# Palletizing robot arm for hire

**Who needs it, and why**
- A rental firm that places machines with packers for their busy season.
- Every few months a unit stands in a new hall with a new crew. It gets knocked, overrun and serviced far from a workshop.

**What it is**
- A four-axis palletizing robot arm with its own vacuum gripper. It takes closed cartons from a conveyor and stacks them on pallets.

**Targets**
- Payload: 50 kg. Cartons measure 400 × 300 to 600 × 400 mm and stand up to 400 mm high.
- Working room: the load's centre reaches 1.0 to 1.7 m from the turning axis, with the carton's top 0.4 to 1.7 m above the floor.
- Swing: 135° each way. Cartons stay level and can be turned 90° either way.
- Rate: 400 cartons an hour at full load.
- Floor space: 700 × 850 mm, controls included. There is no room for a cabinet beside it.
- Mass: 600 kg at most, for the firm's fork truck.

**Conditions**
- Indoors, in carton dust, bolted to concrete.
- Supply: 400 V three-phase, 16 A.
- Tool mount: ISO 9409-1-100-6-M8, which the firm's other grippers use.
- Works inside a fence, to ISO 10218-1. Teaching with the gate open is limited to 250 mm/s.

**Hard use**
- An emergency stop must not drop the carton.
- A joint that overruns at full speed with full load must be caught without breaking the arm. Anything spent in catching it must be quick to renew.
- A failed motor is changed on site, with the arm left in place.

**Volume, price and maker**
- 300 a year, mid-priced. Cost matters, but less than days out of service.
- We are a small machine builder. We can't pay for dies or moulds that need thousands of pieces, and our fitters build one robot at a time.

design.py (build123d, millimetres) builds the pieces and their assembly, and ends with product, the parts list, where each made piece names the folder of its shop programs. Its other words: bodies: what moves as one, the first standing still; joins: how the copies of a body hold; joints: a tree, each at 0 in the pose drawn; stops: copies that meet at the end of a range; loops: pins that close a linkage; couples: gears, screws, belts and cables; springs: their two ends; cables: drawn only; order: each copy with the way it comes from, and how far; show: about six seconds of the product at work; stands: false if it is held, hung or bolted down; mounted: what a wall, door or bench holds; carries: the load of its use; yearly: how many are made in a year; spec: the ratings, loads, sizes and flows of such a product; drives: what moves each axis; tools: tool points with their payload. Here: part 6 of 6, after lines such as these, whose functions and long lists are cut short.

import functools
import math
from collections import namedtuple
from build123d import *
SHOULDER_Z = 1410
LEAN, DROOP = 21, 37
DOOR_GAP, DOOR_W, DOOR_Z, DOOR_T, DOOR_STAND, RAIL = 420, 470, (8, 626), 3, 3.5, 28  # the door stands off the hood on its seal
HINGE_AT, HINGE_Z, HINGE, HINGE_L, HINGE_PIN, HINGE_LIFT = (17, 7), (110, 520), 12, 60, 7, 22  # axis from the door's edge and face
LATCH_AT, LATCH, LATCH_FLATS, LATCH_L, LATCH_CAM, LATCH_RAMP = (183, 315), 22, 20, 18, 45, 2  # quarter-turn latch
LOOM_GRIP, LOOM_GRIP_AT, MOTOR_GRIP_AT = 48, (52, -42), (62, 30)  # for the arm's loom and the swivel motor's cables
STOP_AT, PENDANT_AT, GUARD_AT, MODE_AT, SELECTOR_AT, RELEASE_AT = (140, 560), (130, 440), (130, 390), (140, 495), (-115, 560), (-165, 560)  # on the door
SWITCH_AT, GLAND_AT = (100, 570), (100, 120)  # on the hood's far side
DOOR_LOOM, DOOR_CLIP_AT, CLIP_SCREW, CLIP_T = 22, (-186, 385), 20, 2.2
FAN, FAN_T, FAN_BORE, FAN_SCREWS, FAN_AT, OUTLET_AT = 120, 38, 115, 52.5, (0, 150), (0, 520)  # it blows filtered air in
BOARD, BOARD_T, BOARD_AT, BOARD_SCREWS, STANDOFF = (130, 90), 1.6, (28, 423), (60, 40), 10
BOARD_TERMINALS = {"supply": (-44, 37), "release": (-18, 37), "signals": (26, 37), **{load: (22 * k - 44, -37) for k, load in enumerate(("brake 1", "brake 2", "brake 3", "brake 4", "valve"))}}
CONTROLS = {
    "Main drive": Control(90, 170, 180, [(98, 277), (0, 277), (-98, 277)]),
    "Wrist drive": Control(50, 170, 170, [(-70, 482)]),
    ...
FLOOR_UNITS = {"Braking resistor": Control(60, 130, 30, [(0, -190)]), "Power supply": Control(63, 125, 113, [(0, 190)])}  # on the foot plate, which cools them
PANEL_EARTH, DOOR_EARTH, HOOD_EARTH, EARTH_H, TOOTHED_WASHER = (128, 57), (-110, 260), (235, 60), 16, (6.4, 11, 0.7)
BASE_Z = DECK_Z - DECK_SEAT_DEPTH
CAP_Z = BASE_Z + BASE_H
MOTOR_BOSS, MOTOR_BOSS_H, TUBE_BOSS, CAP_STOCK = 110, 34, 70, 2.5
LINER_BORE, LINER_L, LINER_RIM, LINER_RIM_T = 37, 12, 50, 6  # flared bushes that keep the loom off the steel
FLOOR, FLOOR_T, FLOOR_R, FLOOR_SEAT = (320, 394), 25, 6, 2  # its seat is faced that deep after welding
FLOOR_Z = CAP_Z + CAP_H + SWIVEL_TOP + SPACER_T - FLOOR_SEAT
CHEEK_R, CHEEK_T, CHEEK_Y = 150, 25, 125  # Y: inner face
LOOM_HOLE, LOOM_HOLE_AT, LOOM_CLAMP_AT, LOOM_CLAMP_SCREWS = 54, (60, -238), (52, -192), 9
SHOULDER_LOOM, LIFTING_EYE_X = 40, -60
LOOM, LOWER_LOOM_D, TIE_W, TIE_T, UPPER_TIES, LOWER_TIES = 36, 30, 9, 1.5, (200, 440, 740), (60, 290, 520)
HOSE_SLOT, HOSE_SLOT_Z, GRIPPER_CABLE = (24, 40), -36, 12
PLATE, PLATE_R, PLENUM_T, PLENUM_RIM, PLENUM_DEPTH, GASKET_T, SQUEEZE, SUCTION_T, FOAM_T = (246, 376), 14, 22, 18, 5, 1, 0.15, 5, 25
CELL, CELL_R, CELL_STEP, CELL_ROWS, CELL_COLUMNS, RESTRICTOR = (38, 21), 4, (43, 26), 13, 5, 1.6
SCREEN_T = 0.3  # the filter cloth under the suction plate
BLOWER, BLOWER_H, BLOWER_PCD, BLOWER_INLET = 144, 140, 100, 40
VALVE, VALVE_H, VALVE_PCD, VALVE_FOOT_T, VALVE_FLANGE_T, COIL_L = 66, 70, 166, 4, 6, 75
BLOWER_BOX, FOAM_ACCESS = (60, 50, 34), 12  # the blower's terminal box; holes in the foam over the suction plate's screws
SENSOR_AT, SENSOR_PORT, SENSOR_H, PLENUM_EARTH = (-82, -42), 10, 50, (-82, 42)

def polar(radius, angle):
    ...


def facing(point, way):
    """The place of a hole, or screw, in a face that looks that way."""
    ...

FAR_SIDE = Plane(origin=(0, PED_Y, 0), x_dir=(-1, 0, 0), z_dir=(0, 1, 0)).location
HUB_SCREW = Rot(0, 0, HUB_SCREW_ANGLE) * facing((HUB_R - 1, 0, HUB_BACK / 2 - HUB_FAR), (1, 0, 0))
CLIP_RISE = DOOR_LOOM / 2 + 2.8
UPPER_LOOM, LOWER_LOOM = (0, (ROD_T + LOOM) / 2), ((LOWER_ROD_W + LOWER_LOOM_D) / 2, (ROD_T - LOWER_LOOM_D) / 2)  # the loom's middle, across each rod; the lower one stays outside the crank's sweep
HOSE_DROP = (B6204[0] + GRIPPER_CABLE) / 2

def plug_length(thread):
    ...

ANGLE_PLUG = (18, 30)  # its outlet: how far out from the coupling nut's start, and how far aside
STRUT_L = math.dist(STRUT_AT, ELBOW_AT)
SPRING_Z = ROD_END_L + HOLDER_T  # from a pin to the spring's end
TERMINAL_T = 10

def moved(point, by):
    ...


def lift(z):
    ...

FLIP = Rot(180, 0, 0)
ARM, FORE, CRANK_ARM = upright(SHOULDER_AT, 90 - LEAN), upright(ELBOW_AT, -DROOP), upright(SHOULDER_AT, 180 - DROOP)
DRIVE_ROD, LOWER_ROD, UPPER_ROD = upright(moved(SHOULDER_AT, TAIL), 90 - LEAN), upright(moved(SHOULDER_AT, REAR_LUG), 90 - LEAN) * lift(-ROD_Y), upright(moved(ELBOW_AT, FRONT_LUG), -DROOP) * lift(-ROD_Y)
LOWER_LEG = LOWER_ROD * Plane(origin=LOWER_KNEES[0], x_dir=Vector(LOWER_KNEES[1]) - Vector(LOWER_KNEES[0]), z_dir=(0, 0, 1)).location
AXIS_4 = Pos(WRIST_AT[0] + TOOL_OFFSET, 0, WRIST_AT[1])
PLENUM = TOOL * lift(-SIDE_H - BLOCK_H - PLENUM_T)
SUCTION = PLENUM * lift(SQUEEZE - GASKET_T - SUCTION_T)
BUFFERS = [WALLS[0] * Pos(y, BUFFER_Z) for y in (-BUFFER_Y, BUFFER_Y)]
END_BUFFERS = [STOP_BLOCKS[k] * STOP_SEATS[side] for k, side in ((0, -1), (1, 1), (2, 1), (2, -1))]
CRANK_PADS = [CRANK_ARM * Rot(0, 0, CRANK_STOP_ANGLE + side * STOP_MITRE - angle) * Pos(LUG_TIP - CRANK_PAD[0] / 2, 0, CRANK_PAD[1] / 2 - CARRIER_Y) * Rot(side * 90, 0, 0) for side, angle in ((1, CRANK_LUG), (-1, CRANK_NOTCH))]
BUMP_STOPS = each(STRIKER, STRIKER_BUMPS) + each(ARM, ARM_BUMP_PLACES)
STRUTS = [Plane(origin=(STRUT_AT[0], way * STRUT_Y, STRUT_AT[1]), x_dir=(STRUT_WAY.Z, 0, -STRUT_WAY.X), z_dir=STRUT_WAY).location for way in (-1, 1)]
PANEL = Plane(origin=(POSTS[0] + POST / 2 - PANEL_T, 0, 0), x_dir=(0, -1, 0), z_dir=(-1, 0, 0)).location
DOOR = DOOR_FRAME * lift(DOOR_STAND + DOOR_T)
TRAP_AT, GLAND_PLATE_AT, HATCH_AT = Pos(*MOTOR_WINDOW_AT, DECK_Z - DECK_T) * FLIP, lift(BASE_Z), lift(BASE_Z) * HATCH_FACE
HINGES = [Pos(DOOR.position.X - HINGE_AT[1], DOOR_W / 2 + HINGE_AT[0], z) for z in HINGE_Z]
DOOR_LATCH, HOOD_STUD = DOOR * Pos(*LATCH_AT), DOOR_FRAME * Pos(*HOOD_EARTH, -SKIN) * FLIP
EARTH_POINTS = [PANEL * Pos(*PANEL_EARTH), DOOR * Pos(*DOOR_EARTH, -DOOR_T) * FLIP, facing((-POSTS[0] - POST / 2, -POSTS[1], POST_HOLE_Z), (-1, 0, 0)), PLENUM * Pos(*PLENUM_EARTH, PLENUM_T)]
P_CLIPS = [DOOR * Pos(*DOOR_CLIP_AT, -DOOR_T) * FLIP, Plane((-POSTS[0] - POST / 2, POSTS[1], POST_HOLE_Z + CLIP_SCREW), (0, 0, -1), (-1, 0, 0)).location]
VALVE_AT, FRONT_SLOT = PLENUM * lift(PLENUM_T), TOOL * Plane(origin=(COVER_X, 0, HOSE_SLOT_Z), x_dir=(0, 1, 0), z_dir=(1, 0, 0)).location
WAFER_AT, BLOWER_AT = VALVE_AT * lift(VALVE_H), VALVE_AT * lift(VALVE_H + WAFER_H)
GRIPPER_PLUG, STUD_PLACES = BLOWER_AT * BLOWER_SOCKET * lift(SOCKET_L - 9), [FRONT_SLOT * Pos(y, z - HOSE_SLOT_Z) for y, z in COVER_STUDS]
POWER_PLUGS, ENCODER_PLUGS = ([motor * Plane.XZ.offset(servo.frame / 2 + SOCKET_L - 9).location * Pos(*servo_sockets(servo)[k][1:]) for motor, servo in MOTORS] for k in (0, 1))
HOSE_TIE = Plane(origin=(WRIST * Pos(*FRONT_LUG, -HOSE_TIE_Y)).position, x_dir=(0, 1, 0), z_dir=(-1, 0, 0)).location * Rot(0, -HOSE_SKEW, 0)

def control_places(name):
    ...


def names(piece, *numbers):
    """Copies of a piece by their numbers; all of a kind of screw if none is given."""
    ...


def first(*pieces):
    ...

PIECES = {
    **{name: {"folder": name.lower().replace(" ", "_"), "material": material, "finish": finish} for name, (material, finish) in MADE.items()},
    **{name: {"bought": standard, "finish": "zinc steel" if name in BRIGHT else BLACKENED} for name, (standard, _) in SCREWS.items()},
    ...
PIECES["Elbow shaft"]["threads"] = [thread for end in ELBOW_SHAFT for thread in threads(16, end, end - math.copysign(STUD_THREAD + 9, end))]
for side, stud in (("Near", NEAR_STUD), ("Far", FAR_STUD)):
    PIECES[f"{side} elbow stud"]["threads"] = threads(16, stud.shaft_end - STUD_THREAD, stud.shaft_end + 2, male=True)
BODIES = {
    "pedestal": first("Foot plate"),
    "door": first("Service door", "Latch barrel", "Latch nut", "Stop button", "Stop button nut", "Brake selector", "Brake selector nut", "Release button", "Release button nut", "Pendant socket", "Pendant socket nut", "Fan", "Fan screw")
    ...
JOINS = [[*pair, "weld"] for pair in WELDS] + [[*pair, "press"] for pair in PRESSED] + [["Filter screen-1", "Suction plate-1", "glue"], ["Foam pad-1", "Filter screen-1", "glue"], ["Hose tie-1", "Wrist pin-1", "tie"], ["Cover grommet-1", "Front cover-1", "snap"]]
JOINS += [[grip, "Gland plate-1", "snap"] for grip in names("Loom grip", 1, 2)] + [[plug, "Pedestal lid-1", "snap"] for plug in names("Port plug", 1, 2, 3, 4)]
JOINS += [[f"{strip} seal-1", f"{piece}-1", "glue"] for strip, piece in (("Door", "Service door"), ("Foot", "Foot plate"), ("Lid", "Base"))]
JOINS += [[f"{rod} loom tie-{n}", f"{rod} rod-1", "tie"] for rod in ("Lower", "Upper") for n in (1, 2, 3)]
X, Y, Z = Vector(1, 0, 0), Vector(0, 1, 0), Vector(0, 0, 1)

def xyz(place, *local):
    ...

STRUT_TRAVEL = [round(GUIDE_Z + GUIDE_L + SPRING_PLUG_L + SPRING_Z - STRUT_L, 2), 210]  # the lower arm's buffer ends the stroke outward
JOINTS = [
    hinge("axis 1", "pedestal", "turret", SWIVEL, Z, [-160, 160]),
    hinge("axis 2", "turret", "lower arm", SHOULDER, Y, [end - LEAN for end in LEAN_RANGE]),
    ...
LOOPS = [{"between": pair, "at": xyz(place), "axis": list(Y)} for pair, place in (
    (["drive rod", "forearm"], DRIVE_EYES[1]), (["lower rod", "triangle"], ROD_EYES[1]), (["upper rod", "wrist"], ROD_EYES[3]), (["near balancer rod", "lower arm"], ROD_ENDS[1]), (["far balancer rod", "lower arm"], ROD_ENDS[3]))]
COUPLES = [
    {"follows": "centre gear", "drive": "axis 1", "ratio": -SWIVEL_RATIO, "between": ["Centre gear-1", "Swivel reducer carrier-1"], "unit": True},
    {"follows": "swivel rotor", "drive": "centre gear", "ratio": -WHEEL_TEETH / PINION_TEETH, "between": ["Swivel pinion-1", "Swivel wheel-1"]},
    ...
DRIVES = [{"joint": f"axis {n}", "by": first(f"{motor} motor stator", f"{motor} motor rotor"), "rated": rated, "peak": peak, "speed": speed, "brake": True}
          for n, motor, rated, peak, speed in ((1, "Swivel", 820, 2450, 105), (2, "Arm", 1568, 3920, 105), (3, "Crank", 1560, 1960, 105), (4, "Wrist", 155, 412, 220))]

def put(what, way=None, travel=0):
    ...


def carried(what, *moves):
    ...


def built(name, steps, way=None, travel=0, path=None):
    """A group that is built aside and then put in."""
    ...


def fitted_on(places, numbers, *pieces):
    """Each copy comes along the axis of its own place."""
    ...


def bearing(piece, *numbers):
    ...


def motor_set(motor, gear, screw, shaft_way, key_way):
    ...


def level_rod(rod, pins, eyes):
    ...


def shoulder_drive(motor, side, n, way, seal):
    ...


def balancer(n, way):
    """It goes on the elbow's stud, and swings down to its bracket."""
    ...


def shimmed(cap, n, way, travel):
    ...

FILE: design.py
def door():
    """It is hung while it is open, and swung shut; then its cam goes on."""
    to_outlet = (DOOR * Pos(*OUTLET_AT)).position - (DOOR * Pos(*LATCH_AT)).position
    group, hung = built("door", [
        put(first("Service door")), put(names("Door hinge", 1, 2), -X, 20), put(first("Door seal"), X, 20), put(first("Stop button", "Mode selector", "Brake selector", "Release button", "Pendant socket", "Guard socket"), -X, 60),
        put(first("Stop button nut", "Mode selector nut", "Brake selector nut", "Release button nut", "Pendant socket nut", "Guard socket nut"), X, 60), put(names("Toothed washer", 2), X, 20), put(first("Fan") + names("Earth stud", 2), X, 20),
        put(first("Filter grille") + names("Earth nut", 2), -X, 20), put(names("Fan screw", 1, 2, 3, 4), -X, 35), put(first("P-clip"), X, 20), put(names("Clip screw", 1), -X, 20), put(first("Clip nut"), X, 20),
        put(first("Latch barrel", "Latch insert"), -X, 30), put(first("Latch nut"), X, 30)], path=[Z * (HINGE_LIFT + 3), X * -90])
    return [group, hung | {"turn": {"at": xyz(HINGES[0]), "axis": list(-Z), "angle": 100}}, *[carried(first(piece), X * 60, to_outlet, X * -150) for piece in ("Latch cam", "Latch screw")],
            put(names("Filter grille", 2), -X, 20), put(names("Fan screw", 5, 6, 7, 8), -X, 35)]


UP_ARM = Vector(math.sin(math.radians(LEAN)), 0, math.cos(math.radians(LEAN)))
ALL_CONTROLS = [copy for name, unit in CONTROLS.items() for copy in names(name, *range(1, len(unit.places) + 1))]
ORDER = [
    put(first("Foot plate")), put(names("Post", 1, 2, 3, 4), Z, 30), put(first("Deck plate"), Z, 30), put(names("Panel lug", 1, 2, 3, 4), X, 30), put(first("Foot seal"), Z, 650),
    put(first(*FLOOR_UNITS), Z, 30), put(names("Floor unit screw"), Z, 140),
    *built("gland plate", [put(first("Gland plate")), put(names("Loom grip", 1, 2), Z, 20)], Z, 30), put(names("Gland plate screw"), Z, 25),
    *built("base", [put(first("Base")), put(names("Base dowel", 1, 2), -Z, 30), put(names("Base dowel", 3, 4), Z, 30)], Z, 30), put(names("Base screw"), -Z, 45),
    put(names("Toothed washer", 3) + names("P-clip", 2), -X, 30), put(names("Earth stud", 3) + names("Clip screw", 2), -X, 30),
    *built("hood", [put(first("Pedestal shell")), put(names("Door rail", 1, 2), -X, 20), put(first("Pedestal lid"), Z, 20), put(names("Hood hinge", 1, 2), -X, 20), put(first("Hood earth stud"), X, 30),
                    put(first("Mains gland", "Main switch knob"), Y, 30), put(first("Gland nut", "Main switch"), -Y, 30), put(names("Switch screw"), Y, 25)], Z, 960),
    put(names("Lid screw") + names("Port plug", 1, 2, 3, 4), Z, 30), put(first("Lid seal"), Z, 340),
    *built("controls", [put(first("Control panel")), put(ALL_CONTROLS, -X, 30), put(names("Control screw"), -X, 200), put(names("Standoff", 1, 2, 3, 4), -X, 200), put(first("Toothed washer"), -X, 200), put(first("Brake board", "Earth stud"), -X, 200),
                        put(names("Board screw"), -X, 200), put(first("Earth nut"), X, 20)], -X, 520), put(names("Panel screw"), -X, 500),
    *built("swivel drive", [
        put(first("Base cap")), put(first("Zero post"), Z, 20), put(names("Zero post screw"), -Z, 45), put(first("Cable tube"), Z, 100), put(first("Pinion bearing"), -Z, 60),
        put(first("Pinion seal", "Tube liner"), -Z, 30), put(first("Grease nipple"), -X, 20), put(first("Grease plug"), X, 45),
        *built("centre gear", [put(first("Centre gear")), put(first("Wheel key"), X, 20), put(first("Swivel wheel"), -Z, 50), put(bearing("Centre bearing", 1), -Z, 20)], Z, 170),
        *built("swivel reducer", [put(first("Swivel reducer case", "Swivel reducer carrier")), put(first("Swivel O-ring"), -Z, 70)], Z, 170),
        put(names("Swivel ring screw"), Z, 90)], Z, 60), put(names("Base cap screw"), Z, 55),
    *built("swivel motor", motor_set("Swivel", "Swivel pinion", "Swivel pinion screw", Z, X), path=[Z * -400, X * -300]), put(names("Swivel motor screw"), -Z, 320),
    carried(names("Power plug", 1) + names("Encoder plug", 1), X * 20, Y * 80, (-40, 0, 60), Y * 120), put(first("Hatch cover"), Y, 20), put(names("Hatch screw"), Y, 25), put(first("Motor trap"), -Z, 20), put(names("Trap screw"), -Z, 25), *door(),
    *built("turret spacer", [put(first("Turret spacer")), put(first("Tube seal"), -Z, 20), put(names("Grease plug", 8), Z, 20)], Z, 40), put(names("Tube liner", 2), Z, 25),
    *built("turret", [
        put(first("Turret floor")), put(first("Near cheek", "Far cheek"), Z, 30), put(names("Stop block", 1, 2), Y, 20), put(names("Stop block", 3), -Y, 20),
        put(first("Turret wall"), X, 30), put(first("Rear wall"), -X, 30), put(names("Gusset", 1, 2), Y, 30), put(names("Gusset", 3, 4), -Y, 30), put(names("Cheek rim", 1), -Y, 30), put(names("Cheek rim", 2), Y, 30),
        put(names("Cheek pad", 1, 2), Z, 30), put(names("Eye hole screw"), Z, 20), put(names("Cheek grommet", 1), Y, 40), put(names("Cheek grommet", 2), -Y, 40),
        put(first("Striker"), -Z, 20), put(names("Striker screw"), -Z, 110), *fitted_on(BUMP_STOPS, (1, 2), "Bump stop"),
        put(names("Loom clamp", 1), -Y, 20), put(names("Loom clamp screw", 1, 2), -Y, 25), put(names("Loom clamp", 2), Y, 20), put(names("Loom clamp screw", 3, 4), Y, 25),
        put(names("Strut bracket", 1, 2), Z, 20), put(names("Bracket screw"), Z, 35)], Z, 40),
    put(first("Turret dowel"), Z, 55), put(names("Turret screw"), Z, 65),
    carried(first("Shoulder reducer case", "Shoulder reducer carrier"), Y * 45, Z * 400), put(names("Shoulder O-ring", 1), -Y, 20),
    *built("crank reducer", [put(names("Shoulder reducer case", 2) + names("Shoulder reducer carrier", 2)), put(names("Carrier dowel", 3, 4), -Y, 30)], path=[Y * -45, Z * 400]), put(names("Shoulder O-ring", 2), Y, 20),
    *fitted_on(BUFFERS, (1, 2), "Buffer"), *fitted_on(END_BUFFERS, (1, 3, 4), "End buffer"),
    *built("lower rod", level_rod("Lower rod", ["Turret pin-1", "Triangle pin-1"], (1, 2)), path=[Y * -30, (-300, 0, 100)]), put(names("Pin cap", 5), Y, 20), put(names("Pin cap screw", 5), Y, 30),
    *built("crank", [put(first("Crank")), *fitted_on(CRANK_PADS, (1, 2), "Crank pad"), put(first("Crank pin"), -Y, 20), put(names("Crank pin screw"), -Y, 70)], path=[Y * -20, Z * 400]), put(names("Crank screw"), Y, 110),
    *built("lower arm", [put(first("Lower arm")), put(names("Thread insert", 1, 2, 3, 4, 5, 6), -Y, 35), *fitted_on(BUMP_STOPS, (3, 4), "Bump stop"), *fitted_on([ARM * HUB_SCREW], (1,), "Hub screw")], Z, 400),
    put(names("Carrier dowel", 1, 2), -Y, 110), put(names("Arm screw"), -Y, 120),  # while these dowels are pressed, a packing between hub and crank leads the force to an anvil on the far carrier
    *shoulder_drive("Arm", "Near", 2, -Y, "Seal 45-1"), *shoulder_drive("Crank", "Far", 3, Y, "Seal 35-1"),
    *built("drive rod", [put(first("Drive rod")), put(bearing("Bearing 5006", 1), -Y, 40), put(bearing("Bearing 22206", 1), -Y, 40), put(first("Circlip 62", "Circlip 55"), -Y, 20), put(names("Circlip 55", 2), Y, 20)],
           path=[Y * -35, (-300, 0, 200)]),
    put(names("Pin washer", 1), -Y, 20), put(names("Pin washer screw", 1), -Y, 35), *fitted_on(END_BUFFERS, (2,), "End buffer"),
    *built("forearm", [put(first("Forearm")), put(bearing("Bearing 32008", 1), -Y, 40), put(bearing("Bearing 32008", 3), -Y, 40), put(names("Cone spacer", 1, 2), Y, 70), put(bearing("Bearing 32008", 2), Y, 40),
                       put(bearing("Bearing 32008", 4), Y, 40), put(names("Pivot seal", 1, 3), -Y, 20), put(names("Pivot seal", 2, 4), Y, 20)], UP_ARM, 200),
    put(first("Elbow shaft"), -Y, 230), *shimmed("Elbow cap-1", 1, -Y, 80), *shimmed("Elbow sleeve-1", 2, Y, 100),  # pivot caps and tail bush are pressed with their forks wedged solid, against an anvil
    carried(first("Tail bush"), Y * 31.5, Z * 4, Y * 2, Z * 120), put(first("Tail pin"), -Y, 100), put(names("Pin washer", 2), -Y, 20), put(first("Tail screw"), -Y, 110),
    put(first("Wrist body"), X, 150), put(first("Wrist shaft"), -Y, 150), *shimmed("Wrist cap-1", 3, -Y, 50), *shimmed("Wrist cap-2", 4, Y, 50), put(names("Wrist cap screw", 1), -Y, 45), put(names("Wrist cap screw", 2), Y, 45),
    *built("wrist drive", [put(first("Wrist adapter")), put(first("Seal 30"), Z, 20), put(names("Grease plug", 6, 7), Z, 20), *built("wrist motor", motor_set("Wrist", "Wrist input gear", "Wrist gear screw", -Z, X), Z, 90), put(names("Wrist motor screw"), Z, 140)], -Z, 190),
    *built("wrist reducer", [put(first("Wrist reducer case", "Wrist reducer carrier")), put(first("Flange dowel"), -Z, 20), put(first("Wrist O-ring"), Z, 20)], -Z, 70), put(names("Wrist ring screw"), -Z, 60),
    put(first("Wrist power plug", "Wrist encoder plug"), -X, 15),
    *built("upper rod", level_rod("Upper rod", ["Triangle pin-2", "Wrist pin-1"], (3, 4)), Y, 180), put(names("Pin cap", 8), -Y, 20), put(names("Pin cap screw", 8), -Y, 30),
    *built("triangle", [put(first("Triangle")), put(bearing("Bearing 6908", 1), -Y, 30), put(first("Triangle spacer"), Y, 30), put(bearing("Bearing 6908", 2), Y, 30)], Y, 50),
    put(names("Pin cap", 6, 7), Y, 20), put(names("Pin cap screw", 6, 7), Y, 30), put(first("Elbow end cap"), Y, 20), put(first("Near elbow stud"), -Y, 50), put(first("Far elbow stud"), Y, 50),
    *balancer(1, -Y), *balancer(2, Y),
    put(first("Tool flange"), -Z, 20), put(names("Tool flange screw"), -Z, 40), put(first("Tool dowel"), -Z, 25),
    *built("gripper top", [put(first("Gripper top")), put(names("Gripper dowel", 1, 2), Z, 25)], -Z, 30), put(names("Gripper screw"), -Z, 35),
    *built("gripper", [
        put(first("Plenum")), put(first("Plenum gasket"), -Z, 20), put(first("Suction plate"), -Z, 20), put(first("Filter screen"), -Z, 20), put(first("Foam pad"), -Z, 20), put(names("Suction plate screw"), -Z, 50),
        put(first("Vacuum switch") + names("Toothed washer", 4), Z, 25), put(names("Earth stud", 4), Z, 25),
        *built("blower", [put(first("Blower")), put(first("Non-return valve"), -Z, 20), put(first("Relief valve"), -X, 20), put(first("Release valve"), -Z, 20), put(names("Blower screw"), -Z, 110)], Z, 100),
        put(names("Valve screw"), Z, 290), put(names("Spacer block", 1, 2), Z, 20), put(names("Spacer block screw"), Z, 55), put(names("Label screw", 1, 2), -Y, 20), put(names("Label screw", 3, 4), Y, 20),
        put(first("Near gripper side", "Far gripper side"), Z, 20), put(names("Gripper foot screw"), Z, 35), put(first("Back cover"), -X, 20), put(names("Back cover screw"), -X, 20)], -Z, 40),
    put(names("Gripper side screw"), Z, 35), put(first("Gripper plug"), X, 120),
    *built("front cover", [put(first("Front cover")), put(first("Cover grommet", "Cover stud"), X, 20), put(names("Cover stud nut", 1, 2), -X, 20)], X, 50),
    put(names("Front cover screw", 1, 2, 3), -Y, 20), put(names("Front cover screw", 4, 5, 6), Y, 20),
    {"put": names("Lower loom tie", 1, 2, 3) + names("Upper loom tie", 1, 2, 3) + first("Hose tie"), "in_place": "tied"},
]


def run(d, finish, points):
    """A cable through (body, point) or (body, point, heading); a heading that is left out follows the neighbours."""
    spots = [Vector(point[1]) for point in points]
    steps = [(b - a).normalized() for a, b in zip(spots, spots[1:])]
    ways = [Vector(point[2]) if len(point) > 2 else before + after for point, before, after in zip(points, steps[:1] + steps, steps + steps[-1:])]
    return {"d": d, "finish": finish, "through": [[point[0], [round(v, 1) for v in spot], [round(v, 3) for v in way.normalized()]] for point, spot, way in zip(points, spots, ways)]}


def on(body, *spots):
    return [(body, spot) for spot in spots]


def beside(points, offset):
    return [(body, Vector(spot) + offset, *way) for body, spot, *way in points]


def port(place):
    """Where a lead leaves a plug or terminal, and the way it points."""
    return place.position, Plane(place).z_dir


def terminal(name, row, across=0, number=1):
    unit = (CONTROLS | FLOOR_UNITS)[name]
    return port(control_places(name)[number - 1] * Pos(across, row * unit.height / 4, unit.depth + TERMINAL_T))


def drive_terminal(axis, row, across):
    return terminal("Main drive", row, across, axis) if axis < 4 else terminal("Wrist drive", row, across / 2)


def board_terminal(name):
    return port(PANEL * Pos(*moved(BOARD_AT, BOARD_TERMINALS[name]), STANDOFF + BOARD_T + 8))


def door_terminal(spot, depth, down=0):
    return port(DOOR * Pos(spot[0], spot[1] - down, -depth) * FLIP)


def side_terminal(spot, depth):
    return port(FAR_SIDE * Pos(*spot, -depth) * FLIP)


def plug_end(places, axis, thread):
    return port(places[axis - 1] * (lift(plug_length(thread)) if axis < 4 else facing((0, ANGLE_PLUG[1], ANGLE_PLUG[0]), (0, 1, 0))))


def box_terminal(y):
    return port(BLOWER_AT * facing((-BLOWER_BOX[0], y, BLOWER_H + BLOWER_BOX[2] / 2), (-1, 0, 0)))


def by_blower(*spots):
    return [("gripper", (BLOWER_AT * Pos(spot)).position, -Z) for spot in spots]


def lead(d, finish, start, end, *between, body="pedestal"):
    """From one terminal to another; with no points between, it bows out in front of both."""
    if not between and start[1].dot(end[1]) > 0:
        middle, apart = (start[0] + end[0]) / 2, end[0] - start[0]
        across = apart - start[1] * apart.dot(start[1])
        between = [(body, middle + start[1] * (abs(apart.dot(start[1])) / 2 + min(across.length / 2, 70)), across)]
    return run(d, finish, [(body, *start), *between, (between[-1][0] if between else body, end[0], -end[1])])


def cabinet(*spots):
    return on("pedestal", *spots)


def arched(d, finish, start, end, x):
    """Straight out from both terminals to x, in front of the units that stand between them."""
    across = Vector(0, end[0].Y - start[0].Y, end[0].Z - start[0].Z).normalized()
    (_, y0, z0), (_, y1, z1), bend = start[0], end[0], 4 * d
    return lead(d, finish, start, end, *[("pedestal", (x + bend, y0, z0), -X)] * (start[0].X > x + 2 * bend), ("pedestal", Vector(x, y0, z0) + across * bend, across),
                ("pedestal", Vector(x, y1, z1) - across * bend, across), *[("pedestal", (x + bend, y1, z1), X)] * (end[0].X > x + 2 * bend))


def over_drive(start):
    """Out of a main drive's terminal, and back over its top; from the wrist drive's, round its side."""
    x, y, z = start[0]
    if z > BOARD_AT[1]:
        return [("pedestal", (x - 32, y - 36, z), -Y), ("pedestal", (x + 4, y - 80, z + 25), (1, -0.8, 1))]
    return [("pedestal", (x - 36, y, z + 38), Z), ("pedestal", (x + 4, min(y, 0.3 * y), z + 100), (1, -y / 200, 1.2))]


def swivel_way(slot):
    """Through the gland plate and up the hollow axis, at its own place in the tube."""
    lane = Vector(*polar(LINER_BORE / 2 - 6.2, 360 * slot / 7))
    return [*[("pedestal", GRIP + Z * rise + lane, Z) for rise in (-40, 150)], ("pedestal", Vector(0, 0, CAP_Z - MOTOR_BOSS_H - 10) + lane, Z), ("turret", Vector(0, 0, FLOOR_Z + FLOOR_T) + lane, Z)]


def door_lead(d, finish, start, end, lane, on_door, in_cabinet):
    """Along the door into its loom, and from there across to its unit."""
    return lead(d, finish, start, end, *on("door", *on_door), *beside(HINGE_LOOM + [("pedestal", (-145, 108, 75), X)] + in_cabinet, X * lane), body="door")


def earth(number):
    return port(EARTH_POINTS[number - 1] * lift(EARTH_H))


def robot_lead(d, finish, start, slot, points, end):
    return lead(d, finish, start, end, *over_drive(start), *swivel_way(slot), *points)


def rod_way(body, rod, ties, loom_at):
    return [(body, (rod * Pos(x, *loom_at)).position, Plane(rod).x_dir) for x in ties]


def by_wrist(body, *spots):
    return on(body, *[AXIS_4.position + spot for spot in spots])


POWER, SIGNAL, WIRE, EARTH, SLEEVING, HOSE = "black rubber", "#1d1f22 plastic", "#27408b plastic", "#7aa321 plastic", "#8f949c plastic", "white plastic"

GRIP, LOOM_Z = (GLAND_PLATE_AT * Pos(*LOOM_GRIP_AT)).position, SHOULDER_Z + LOOM_HOLE_AT[1]
NEAR_LOOM = [*[("turret", (LOOM_HOLE_AT[0], -y, LOOM_Z), -Y) for y in (CHEEK_Y - 5, CHEEK_Y + CHEEK_T + 5)], *on("turret", (28, -262, 1146), (5, -370, 1166))]
FAR_LOOM = [*[("turret", (LOOM_HOLE_AT[0], y, LOOM_Z), Y) for y in (CHEEK_Y - 5, CHEEK_Y + CHEEK_T + 5)], *on("turret", (35, 238, 1180))]
LOWER_WAY = [("turret", (-CHEEK_R + 20, 0, 1175), -X), *on("turret", (-270, 85, 1260)), *on("lower rod", (-285, 104, 1510)), *rod_way("lower rod", LOWER_LEG, LOWER_TIES, LOWER_LOOM), *on("lower rod", (35, 140, 2275))]
WRIST_LOOP = on("upper rod", (1089, 57, 1824), (1115, 44, 1805), (1191, 23, 1821))  # slack that hangs behind the wrist, and pays out as the forearm drops
UPPER_WAY = [*on("triangle", (290, 205, 2325)), *on("upper rod", (495, 150, 2385), (565, 85, 2372)), *rod_way("upper rod", UPPER_ROD, UPPER_TIES, UPPER_LOOM), *WRIST_LOOP, *by_wrist("wrist", (-60, 10, 155))]
ARM_LOOM = LOWER_WAY + UPPER_WAY
GRIPPER_HOSE = [("wrist", (HOSE_TIE * Pos(0, HOSE_DROP)).position, -Plane(HOSE_TIE).x_dir), *by_wrist("wrist", (22, -34, 121), (66, -30, 72), (88, -60, 15), (62, -108, -90)), *by_wrist("gripper", (92, -138, -180), (178, -70, -232), (165, -5, -200)),
                ("gripper", FRONT_SLOT.position, -X)]
BY_HINGES, ACROSS_DOOR = (-250, 150, 455), (-215, 20, 435)
HINGE_LOOM = [("door", (P_CLIPS[0] * lift(CLIP_RISE)).position, -Z), ("pedestal", (-225, 265, 135), -Z), ("pedestal", (P_CLIPS[1] * lift(CLIP_RISE)).position, -Y)]
UP_CABINET = [("pedestal", (-80, 125, 150), Z), ("pedestal", (-80, 125, 350), Z)]
TO_RELAY, TO_CONTROLLER = UP_CABINET + [("pedestal", (-10, 122, 442), X)], UP_CABINET + [("pedestal", (-40, 30, 477), (0.6, -1, 0.3)), ("pedestal", (40, 5, 487), X)]
FAR_BAY, NEAR_BAY = [("pedestal", (15, 170, z), Z) for z in (220, 370)], [("pedestal", (30, -165, z), Z) for z in (170, 350)]  # past the main drives

# Supply rails
#   400 V three-phase, 16 A, in 2.5 mm2: gland, main switch, breaker C16, filter, contactors 1 and 2 in series, then from drive to drive; the drives share one DC link and the braking resistor. The controller caps them at 3.5 kW together.
#   230 V, 7 A, in 1.5 mm2, one phase after the breaker: the power supply; and, by a breaker of its own, the blower (1200 W). It is ahead of the contactors, so that a stop doesn't drop the load.
#   24 V, 10 A, from the power supply: controller 0.6 A, logic of all four drives 2 A, fan 0.3 A, safety relay and contactor coils 0.7 A; through a delayed relay contact to the brake board, 3.9 A, fused 5 A.
#   Earth: from the breaker's terminal in every power cable, and by its own wires to panel, frame, hood and door; in the gripper cable to blower and plenum.
# Loads and sensors
#   Motors 1 to 3 (7 A, 30 A peak): main drives 1 to 3, by 4 x 1.5 + 2 x 0.75 mm2 cables and M23 plugs. Motor 4 (7 A peak): wrist drive, by a 4 x 1.5 + 2 x 0.25 mm2 cable and an M12 plug.
#   Encoders 1 to 4: their drives' encoder inputs (5 V and back-up battery), by screened cables and M12 plugs.
#   All cables through axis 1 are torsion cables for 360 degrees a metre; they twist 160 degrees over the 0.7 m between gland plate and cheeks.
#   Brakes 1 to 4 (24 V, 0.9, 1, 0.8 and 0.45 A): brake board outputs 1 to 4, by pairs that join the motor cables at the drives. They close when the power is off; the board clamps each coil at 23 V, so in about 40 ms.
#     Each is switched on its plus side, so a chafed core blows the fuse and the brake closes. The controller reads each output back; if one stays on, it holds that axis and has the safety relay drop the brake supply.
#   Brake release: 24 V from ahead of the safety relay, fused 2 A, through the hold-to-run button and the key selector to one brake's coil; diodes keep it off the rail and the other coils. The arm is propped first.
#   Release valve (24 V, 0.75 A; it holds the load without current): brake board output 5, switched in both leads by two outputs of the controller, and read back, so that no single fault vents the pad.
#   Vacuum switch and the blower's run signal: controller input and output; under 27 kPa a full load isn't lifted, or is set down. All by the gripper terminals, cable and plug.
#   Safety relay, two channels each: the stop button in series with the pendant's; the mode selector; the fence's gate switch, by the guard socket; the pendant's three-position enabling switch.
#     In automatic the gate must be shut. In teach it may be open, but the drives run only while the enabling switch is held in its middle, and the controller jogs the tool at 250 mm/s at most. A change of mode is a stop.
#     At a stop its instant contacts make the controller brake the axes and close the brakes. 0.5 s later its four delayed contacts drop the two channels of safe torque off on all four drives, both contactors, and the brake supply.
#     The reset button, outside the fence (in teach, the pendant's), is in series with the contactors' mirror contacts.
#   Braking resistor's thermal switch: in series with both contactors' coils, so that a chopper that fails on is cut from the mains.
#   Pendant and conveyor: their door sockets to the controller. The robot works inside a fence, so crank and rods have no guards of their own; the cell's lockable isolator is outside it.
CABLES = [
    lead(16, POWER, side_terminal(GLAND_AT, -60), side_terminal(moved(SWITCH_AT, (15, -15)), 50), *[("pedestal", (FAR_SIDE * Pos(*GLAND_AT, z)).position, -Y) for z in (15, -20)], ("pedestal", (-105, 280, 190), Z), ("pedestal", (-115, 255, 500), Z)),
    lead(11, POWER, side_terminal(moved(SWITCH_AT, (-15, -15)), 50), terminal("Breaker", 1, -12), ("pedestal", (-75, 265, 510), -Z), *cabinet((-60, 190, 230), (-35, 130, 155)), ("pedestal", (30, 122, 124), X)),
    lead(10, POWER, terminal("Breaker", -1), terminal("Mains filter", -1)),
    lead(10, POWER, terminal("Mains filter", 1, -10), terminal("Contactor", 1, -8)),
    lead(10, POWER, terminal("Contactor", -1, -6), terminal("Contactor", -1, 6, 2)),
    arched(10, POWER, terminal("Contactor", 1, -8, 2), drive_terminal(2, -1, 0), -44),
    *[lead(10, POWER, drive_terminal(axis, -1, -18), drive_terminal(axis + 1, -1, 18)) for axis in (1, 2, 3)],
    lead(8, POWER, drive_terminal(1, -1, 18), terminal("Braking resistor", 1), ("pedestal", (-40, -145, 175), (0, -0.7, -1))),
    lead(8, POWER, terminal("Breaker", 1, 12), terminal("Power supply", 1), ("pedestal", (10, 98, 128), -X), ("pedestal", (-31, 150, 178), Y)),
    arched(8, POWER, terminal("Breaker", 1, 20), terminal("Blower breaker", 1), 35),
    lead(8, POWER, terminal("Blower breaker", -1), terminal("Gripper terminals", -1, 12), *NEAR_BAY),
    arched(4, EARTH, terminal("Breaker", -1.5, 0), earth(1), 40),
    door_lead(4, EARTH, earth(2), terminal("Breaker", -1, 18), 6, [(-235, 115, 330), (-235, 120, 440)], []),
    lead(4, EARTH, earth(3), terminal("Breaker", -1.3, -18), ("pedestal", (-225, -150, 45), Y), ("pedestal", (-100, 60, 45), (1, 1, 0))),
    lead(4, EARTH, port(HOOD_STUD * lift(EARTH_H)), terminal("Breaker", -1.3, 18), ("pedestal", (-240, -190, 60), Y), ("pedestal", (-100, 50, 55), (1, 1, 0))),
    lead(4, WIRE, terminal("Power supply", -1, -18), terminal("Safety relay", 1, -4), *FAR_BAY),
    lead(4, WIRE, terminal("Power supply", -1, -6), terminal("Motion controller", -1, -55), *TO_CONTROLLER[1:]),
    lead(4, WIRE, terminal("Power supply", -1.4, -6), board_terminal("supply"), *TO_CONTROLLER[1:]),
    lead(4, WIRE, terminal("Power supply", -1, 6), drive_terminal(3, -0.7, -30), *cabinet((-25, 160, 205))),
    *[lead(4, WIRE, drive_terminal(axis, -0.7, -24), drive_terminal(axis + 1, -0.7, 24)) for axis in (1, 2, 3)],
    door_lead(4, WIRE, door_terminal(FAN_AT, DOOR_T + FAN_T, 1 - FAN / 2), terminal("Power supply", -1, 18), -8, [(-225, 0, 270), ACROSS_DOOR, BY_HINGES], UP_CABINET[:1] + cabinet((-20, 195, 195))),
    arched(4, WIRE, terminal("Safety relay", 1, 4), board_terminal("supply"), -12),
    door_lead(5, SIGNAL, door_terminal(STOP_AT, 47), terminal("Safety relay", 0.6, -8), 7, [(-205, -110, 480), ACROSS_DOOR, BY_HINGES], TO_RELAY),
    door_lead(5, SIGNAL, door_terminal(MODE_AT, 47), terminal("Safety relay", 0.6, 8), 2, [(-210, -100, 455), ACROSS_DOOR, BY_HINGES], TO_RELAY),
    door_lead(6, SIGNAL, door_terminal(PENDANT_AT, 16, 5), terminal("Safety relay", -0.6, -8), -7, [ACROSS_DOOR, BY_HINGES], TO_RELAY),
    door_lead(5, SIGNAL, door_terminal(GUARD_AT, 16, 5), terminal("Safety relay", -0.6, 8), -2, [ACROSS_DOOR, BY_HINGES], TO_RELAY),
    *[arched(4, WIRE, terminal("Safety relay", -1, 8 * n - 12), terminal("Contactor", 1, 10, n), -20) for n in (1, 2)],
    *[lead(4, WIRE, terminal("Contactor", -1.4, 14, n), terminal("Braking resistor", -1, 24 - 16 * n), ("pedestal", (33, -140, 80), -Y)) for n in (1, 2)],
    arched(4, SIGNAL, terminal("Safety relay", 1.4), drive_terminal(4, -0.4, -24), -12),
    *[lead(4, SIGNAL, drive_terminal(axis, -0.4, -24), drive_terminal(axis + 1, -0.4, 24)) for axis in (1, 2, 3)],
    arched(5, SIGNAL, terminal("Safety relay", 1.4, -12), terminal("Motion controller", -1.4, -55), -14),
    *[arched(4, SIGNAL, terminal("Contactor", 1.3, 14, n), terminal("Safety relay", -1.4, 16 * n - 24), -26) for n in (1, 2)],
    door_lead(4, WIRE, door_terminal(RELEASE_AT, 47, 5), board_terminal("release"), 4, [(-215, 160, 510), BY_HINGES], TO_CONTROLLER),
    lead(4, WIRE, door_terminal(RELEASE_AT, 47, -5), door_terminal(SELECTOR_AT, 47, -5), body="door"),
    door_lead(5, SIGNAL, door_terminal(SELECTOR_AT, 47, 5), board_terminal("release"), -3, [(-215, 125, 510), BY_HINGES], TO_CONTROLLER),
    door_lead(6, SIGNAL, door_terminal(PENDANT_AT, 16, -3), terminal("Motion controller", -1, -35), -5, [ACROSS_DOOR, BY_HINGES], TO_CONTROLLER),
    door_lead(5, SIGNAL, door_terminal(GUARD_AT, 16, -3), terminal("Motion controller", -1, -20), 5, [ACROSS_DOOR, BY_HINGES], TO_CONTROLLER),
    arched(7, SIGNAL, terminal("Motion controller", -1, 24), board_terminal("signals"), 88),
    arched(5, SIGNAL, terminal("Motion controller", 1, -55), drive_terminal(4, -1.5, -24), -14),
    *[lead(5, SIGNAL, drive_terminal(axis, -1.5, -24), drive_terminal(axis + 1, -1.5, 24)) for axis in (1, 2, 3)],
    *[arched(4, WIRE, board_terminal(f"brake {axis}"), drive_terminal(axis, 0.5, -20), -20) for axis in (1, 2, 3, 4)],
    arched(4, WIRE, board_terminal("valve"), terminal("Gripper terminals", -1, -12), 110),
    arched(5, SIGNAL, terminal("Motion controller", -1, 55), terminal("Gripper terminals", 1, -12), 95),
    *[lead(d, finish, drive_terminal(1, 1, across), plug_end(plugs, 1, thread), *over_drive(drive_terminal(1, 1, across)), *cabinet((25, -10, 500)),
           *[("pedestal", Vector(*MOTOR_GRIP_AT, BASE_Z + rise) - X * across / 3, Z) for rise in (-40, 10)], *[("pedestal", *point) for point in loop])
      for d, finish, across, plugs, thread, loop in ((11, POWER, -20, POWER_PLUGS, 23, [((75, 85, 715), Z), ((104, 52, 752), -Y), ((108, 12, 730), (-0.3, -0.7, -0.7))]), (6, SIGNAL, 20, ENCODER_PLUGS, 12, [((55, 26, 725), Z)]))],
    robot_lead(11, POWER, drive_terminal(2, 1, -20), 5, beside(NEAR_LOOM, Z * -6), plug_end(POWER_PLUGS, 2, 23)),
    robot_lead(6, SIGNAL, drive_terminal(2, 1, 20), 6, beside(NEAR_LOOM[:3], Z * 8) + on("turret", (4, -345, 1215)), plug_end(ENCODER_PLUGS, 2, 12)),
    robot_lead(11, POWER, drive_terminal(3, 1, -20), 1, beside(FAR_LOOM, Z * -6), plug_end(POWER_PLUGS, 3, 23)),
    robot_lead(6, SIGNAL, drive_terminal(3, 1, 20), 0, beside(FAR_LOOM, Z * 8), plug_end(ENCODER_PLUGS, 3, 12)),
    robot_lead(9, POWER, drive_terminal(4, 1, -20), 2, beside(ARM_LOOM, Y * 10.5), plug_end(POWER_PLUGS, 4, 12)),
    robot_lead(6, SIGNAL, drive_terminal(4, 1, 20), 4, beside(ARM_LOOM, Y * -11), plug_end(ENCODER_PLUGS, 4, 12)),
    lead(GRIPPER_CABLE, HOSE, terminal("Gripper terminals", 1), port(GRIPPER_PLUG * lift(plug_length(16))), ("pedestal", (70, -105, 490), (-0.2, 0.4, 1)), *swivel_way(3), *ARM_LOOM, *GRIPPER_HOSE),
    lead(4, SIGNAL, box_terminal(0), port(VALVE_AT * facing((-COIL_L, 0, VALVE_H / 2), (-1, 0, 0))), *by_blower((-92, 26, 120), (-94, 22, -12)), body="gripper"),
    lead(4, EARTH, box_terminal(15), earth(4), *by_blower((-86, 35, 120)), body="gripper"),
    lead(4, SIGNAL, box_terminal(-15), port(PLENUM * Pos(*SENSOR_AT, PLENUM_T + SENSOR_H)), *by_blower((-86, -35, 120)), body="gripper"),
    run(SHOULDER_LOOM, SLEEVING, NEAR_LOOM + on("turret", (0, -452, 1190))), run(SHOULDER_LOOM, SLEEVING, FAR_LOOM), run(LOWER_LOOM_D, SLEEVING, LOWER_WAY), run(LOOM, SLEEVING, LOWER_WAY[-1:] + UPPER_WAY),
    run(LOOM + 18, SLEEVING, on("upper rod", (1112, 58, 1885), (1093, 80, 1838))),  # the wrap's gathered end, which hangs behind the wrist
    run(LINER_BORE, SLEEVING, on("pedestal", GRIP - Z * 6, GRIP + Z * 40)), run(DOOR_LOOM, SLEEVING, HINGE_LOOM),
]

product = {
    "name": "Four-axis 50 kg palletizing robot with vacuum gripper",
    "yearly": 300,
    "pieces": PIECES,
    "bodies": BODIES,
    "joins": JOINS,
    "joints": JOINTS,
    "stops": [{"joint": f"{side} balancer stroke", "at": STRUT_TRAVEL[0], "between": [f"Upper spring plug-{n}", f"Balancer tube-{n}"]} for n, side in ((1, "near"), (2, "far"))]
    + [{"joint": "door", "at": 0, "between": ["Door seal-1", "Pedestal shell-1"]}],
    "springs": [{"copy": f"Balancer spring-{n}", "from": [f"{side} balancer tube", xyz(strut, 0, 0, SPRING_Z)], "to": [f"{side} balancer rod", xyz(strut, 0, 0, STRUT_L - SPRING_Z)]} for n, side, strut in zip((1, 2), ("near", "far"), STRUTS)],
    "loops": LOOPS,
    "couples": COUPLES,
    "drives": DRIVES,
    "tools": [{"on": "Foam pad-1", "at": xyz(SUCTION, 0, 0, -SCREEN_T - FOAM_T), "payload_kg": 50}],
    "cables": CABLES,
    "order": ORDER,
    "show": [
        {"move": {"axis 2": 24, "axis 3": 22}, "seconds": 0.9},
        {"move": {"axis 2": 8, "axis 3": 0}, "seconds": 0.9},
        {"move": {"axis 1": 90, "axis 4": -90}, "seconds": 2.5},
        {"move": {"axis 2": 45, "axis 3": 15}, "seconds": 1.1},
        {"move": {"axis 2": -15, "axis 3": -20}, "seconds": 1},
        {"move": {"axis 1": 0, "axis 2": 0, "axis 3": 0, "axis 4": 0}, "seconds": 1.4},
    ],
    "carries": [{"on": ["Suction plate-1"], "newtons": 490}],
    "stands": False,
    "mounted": ["Foot plate-1"],
    "spec": {"grams": 465000, "volts": 400, "watts": 5100, "mates": [["Tool flange-1", "PCD 100"]],
             "flows": [{"of": "air", "bar": 0.3, "in": xyz(SUCTION, 0, 0, 1), "out": xyz(PLENUM, 0, 0, PLENUM_T + 5), "bore": RESTRICTOR}]},
}
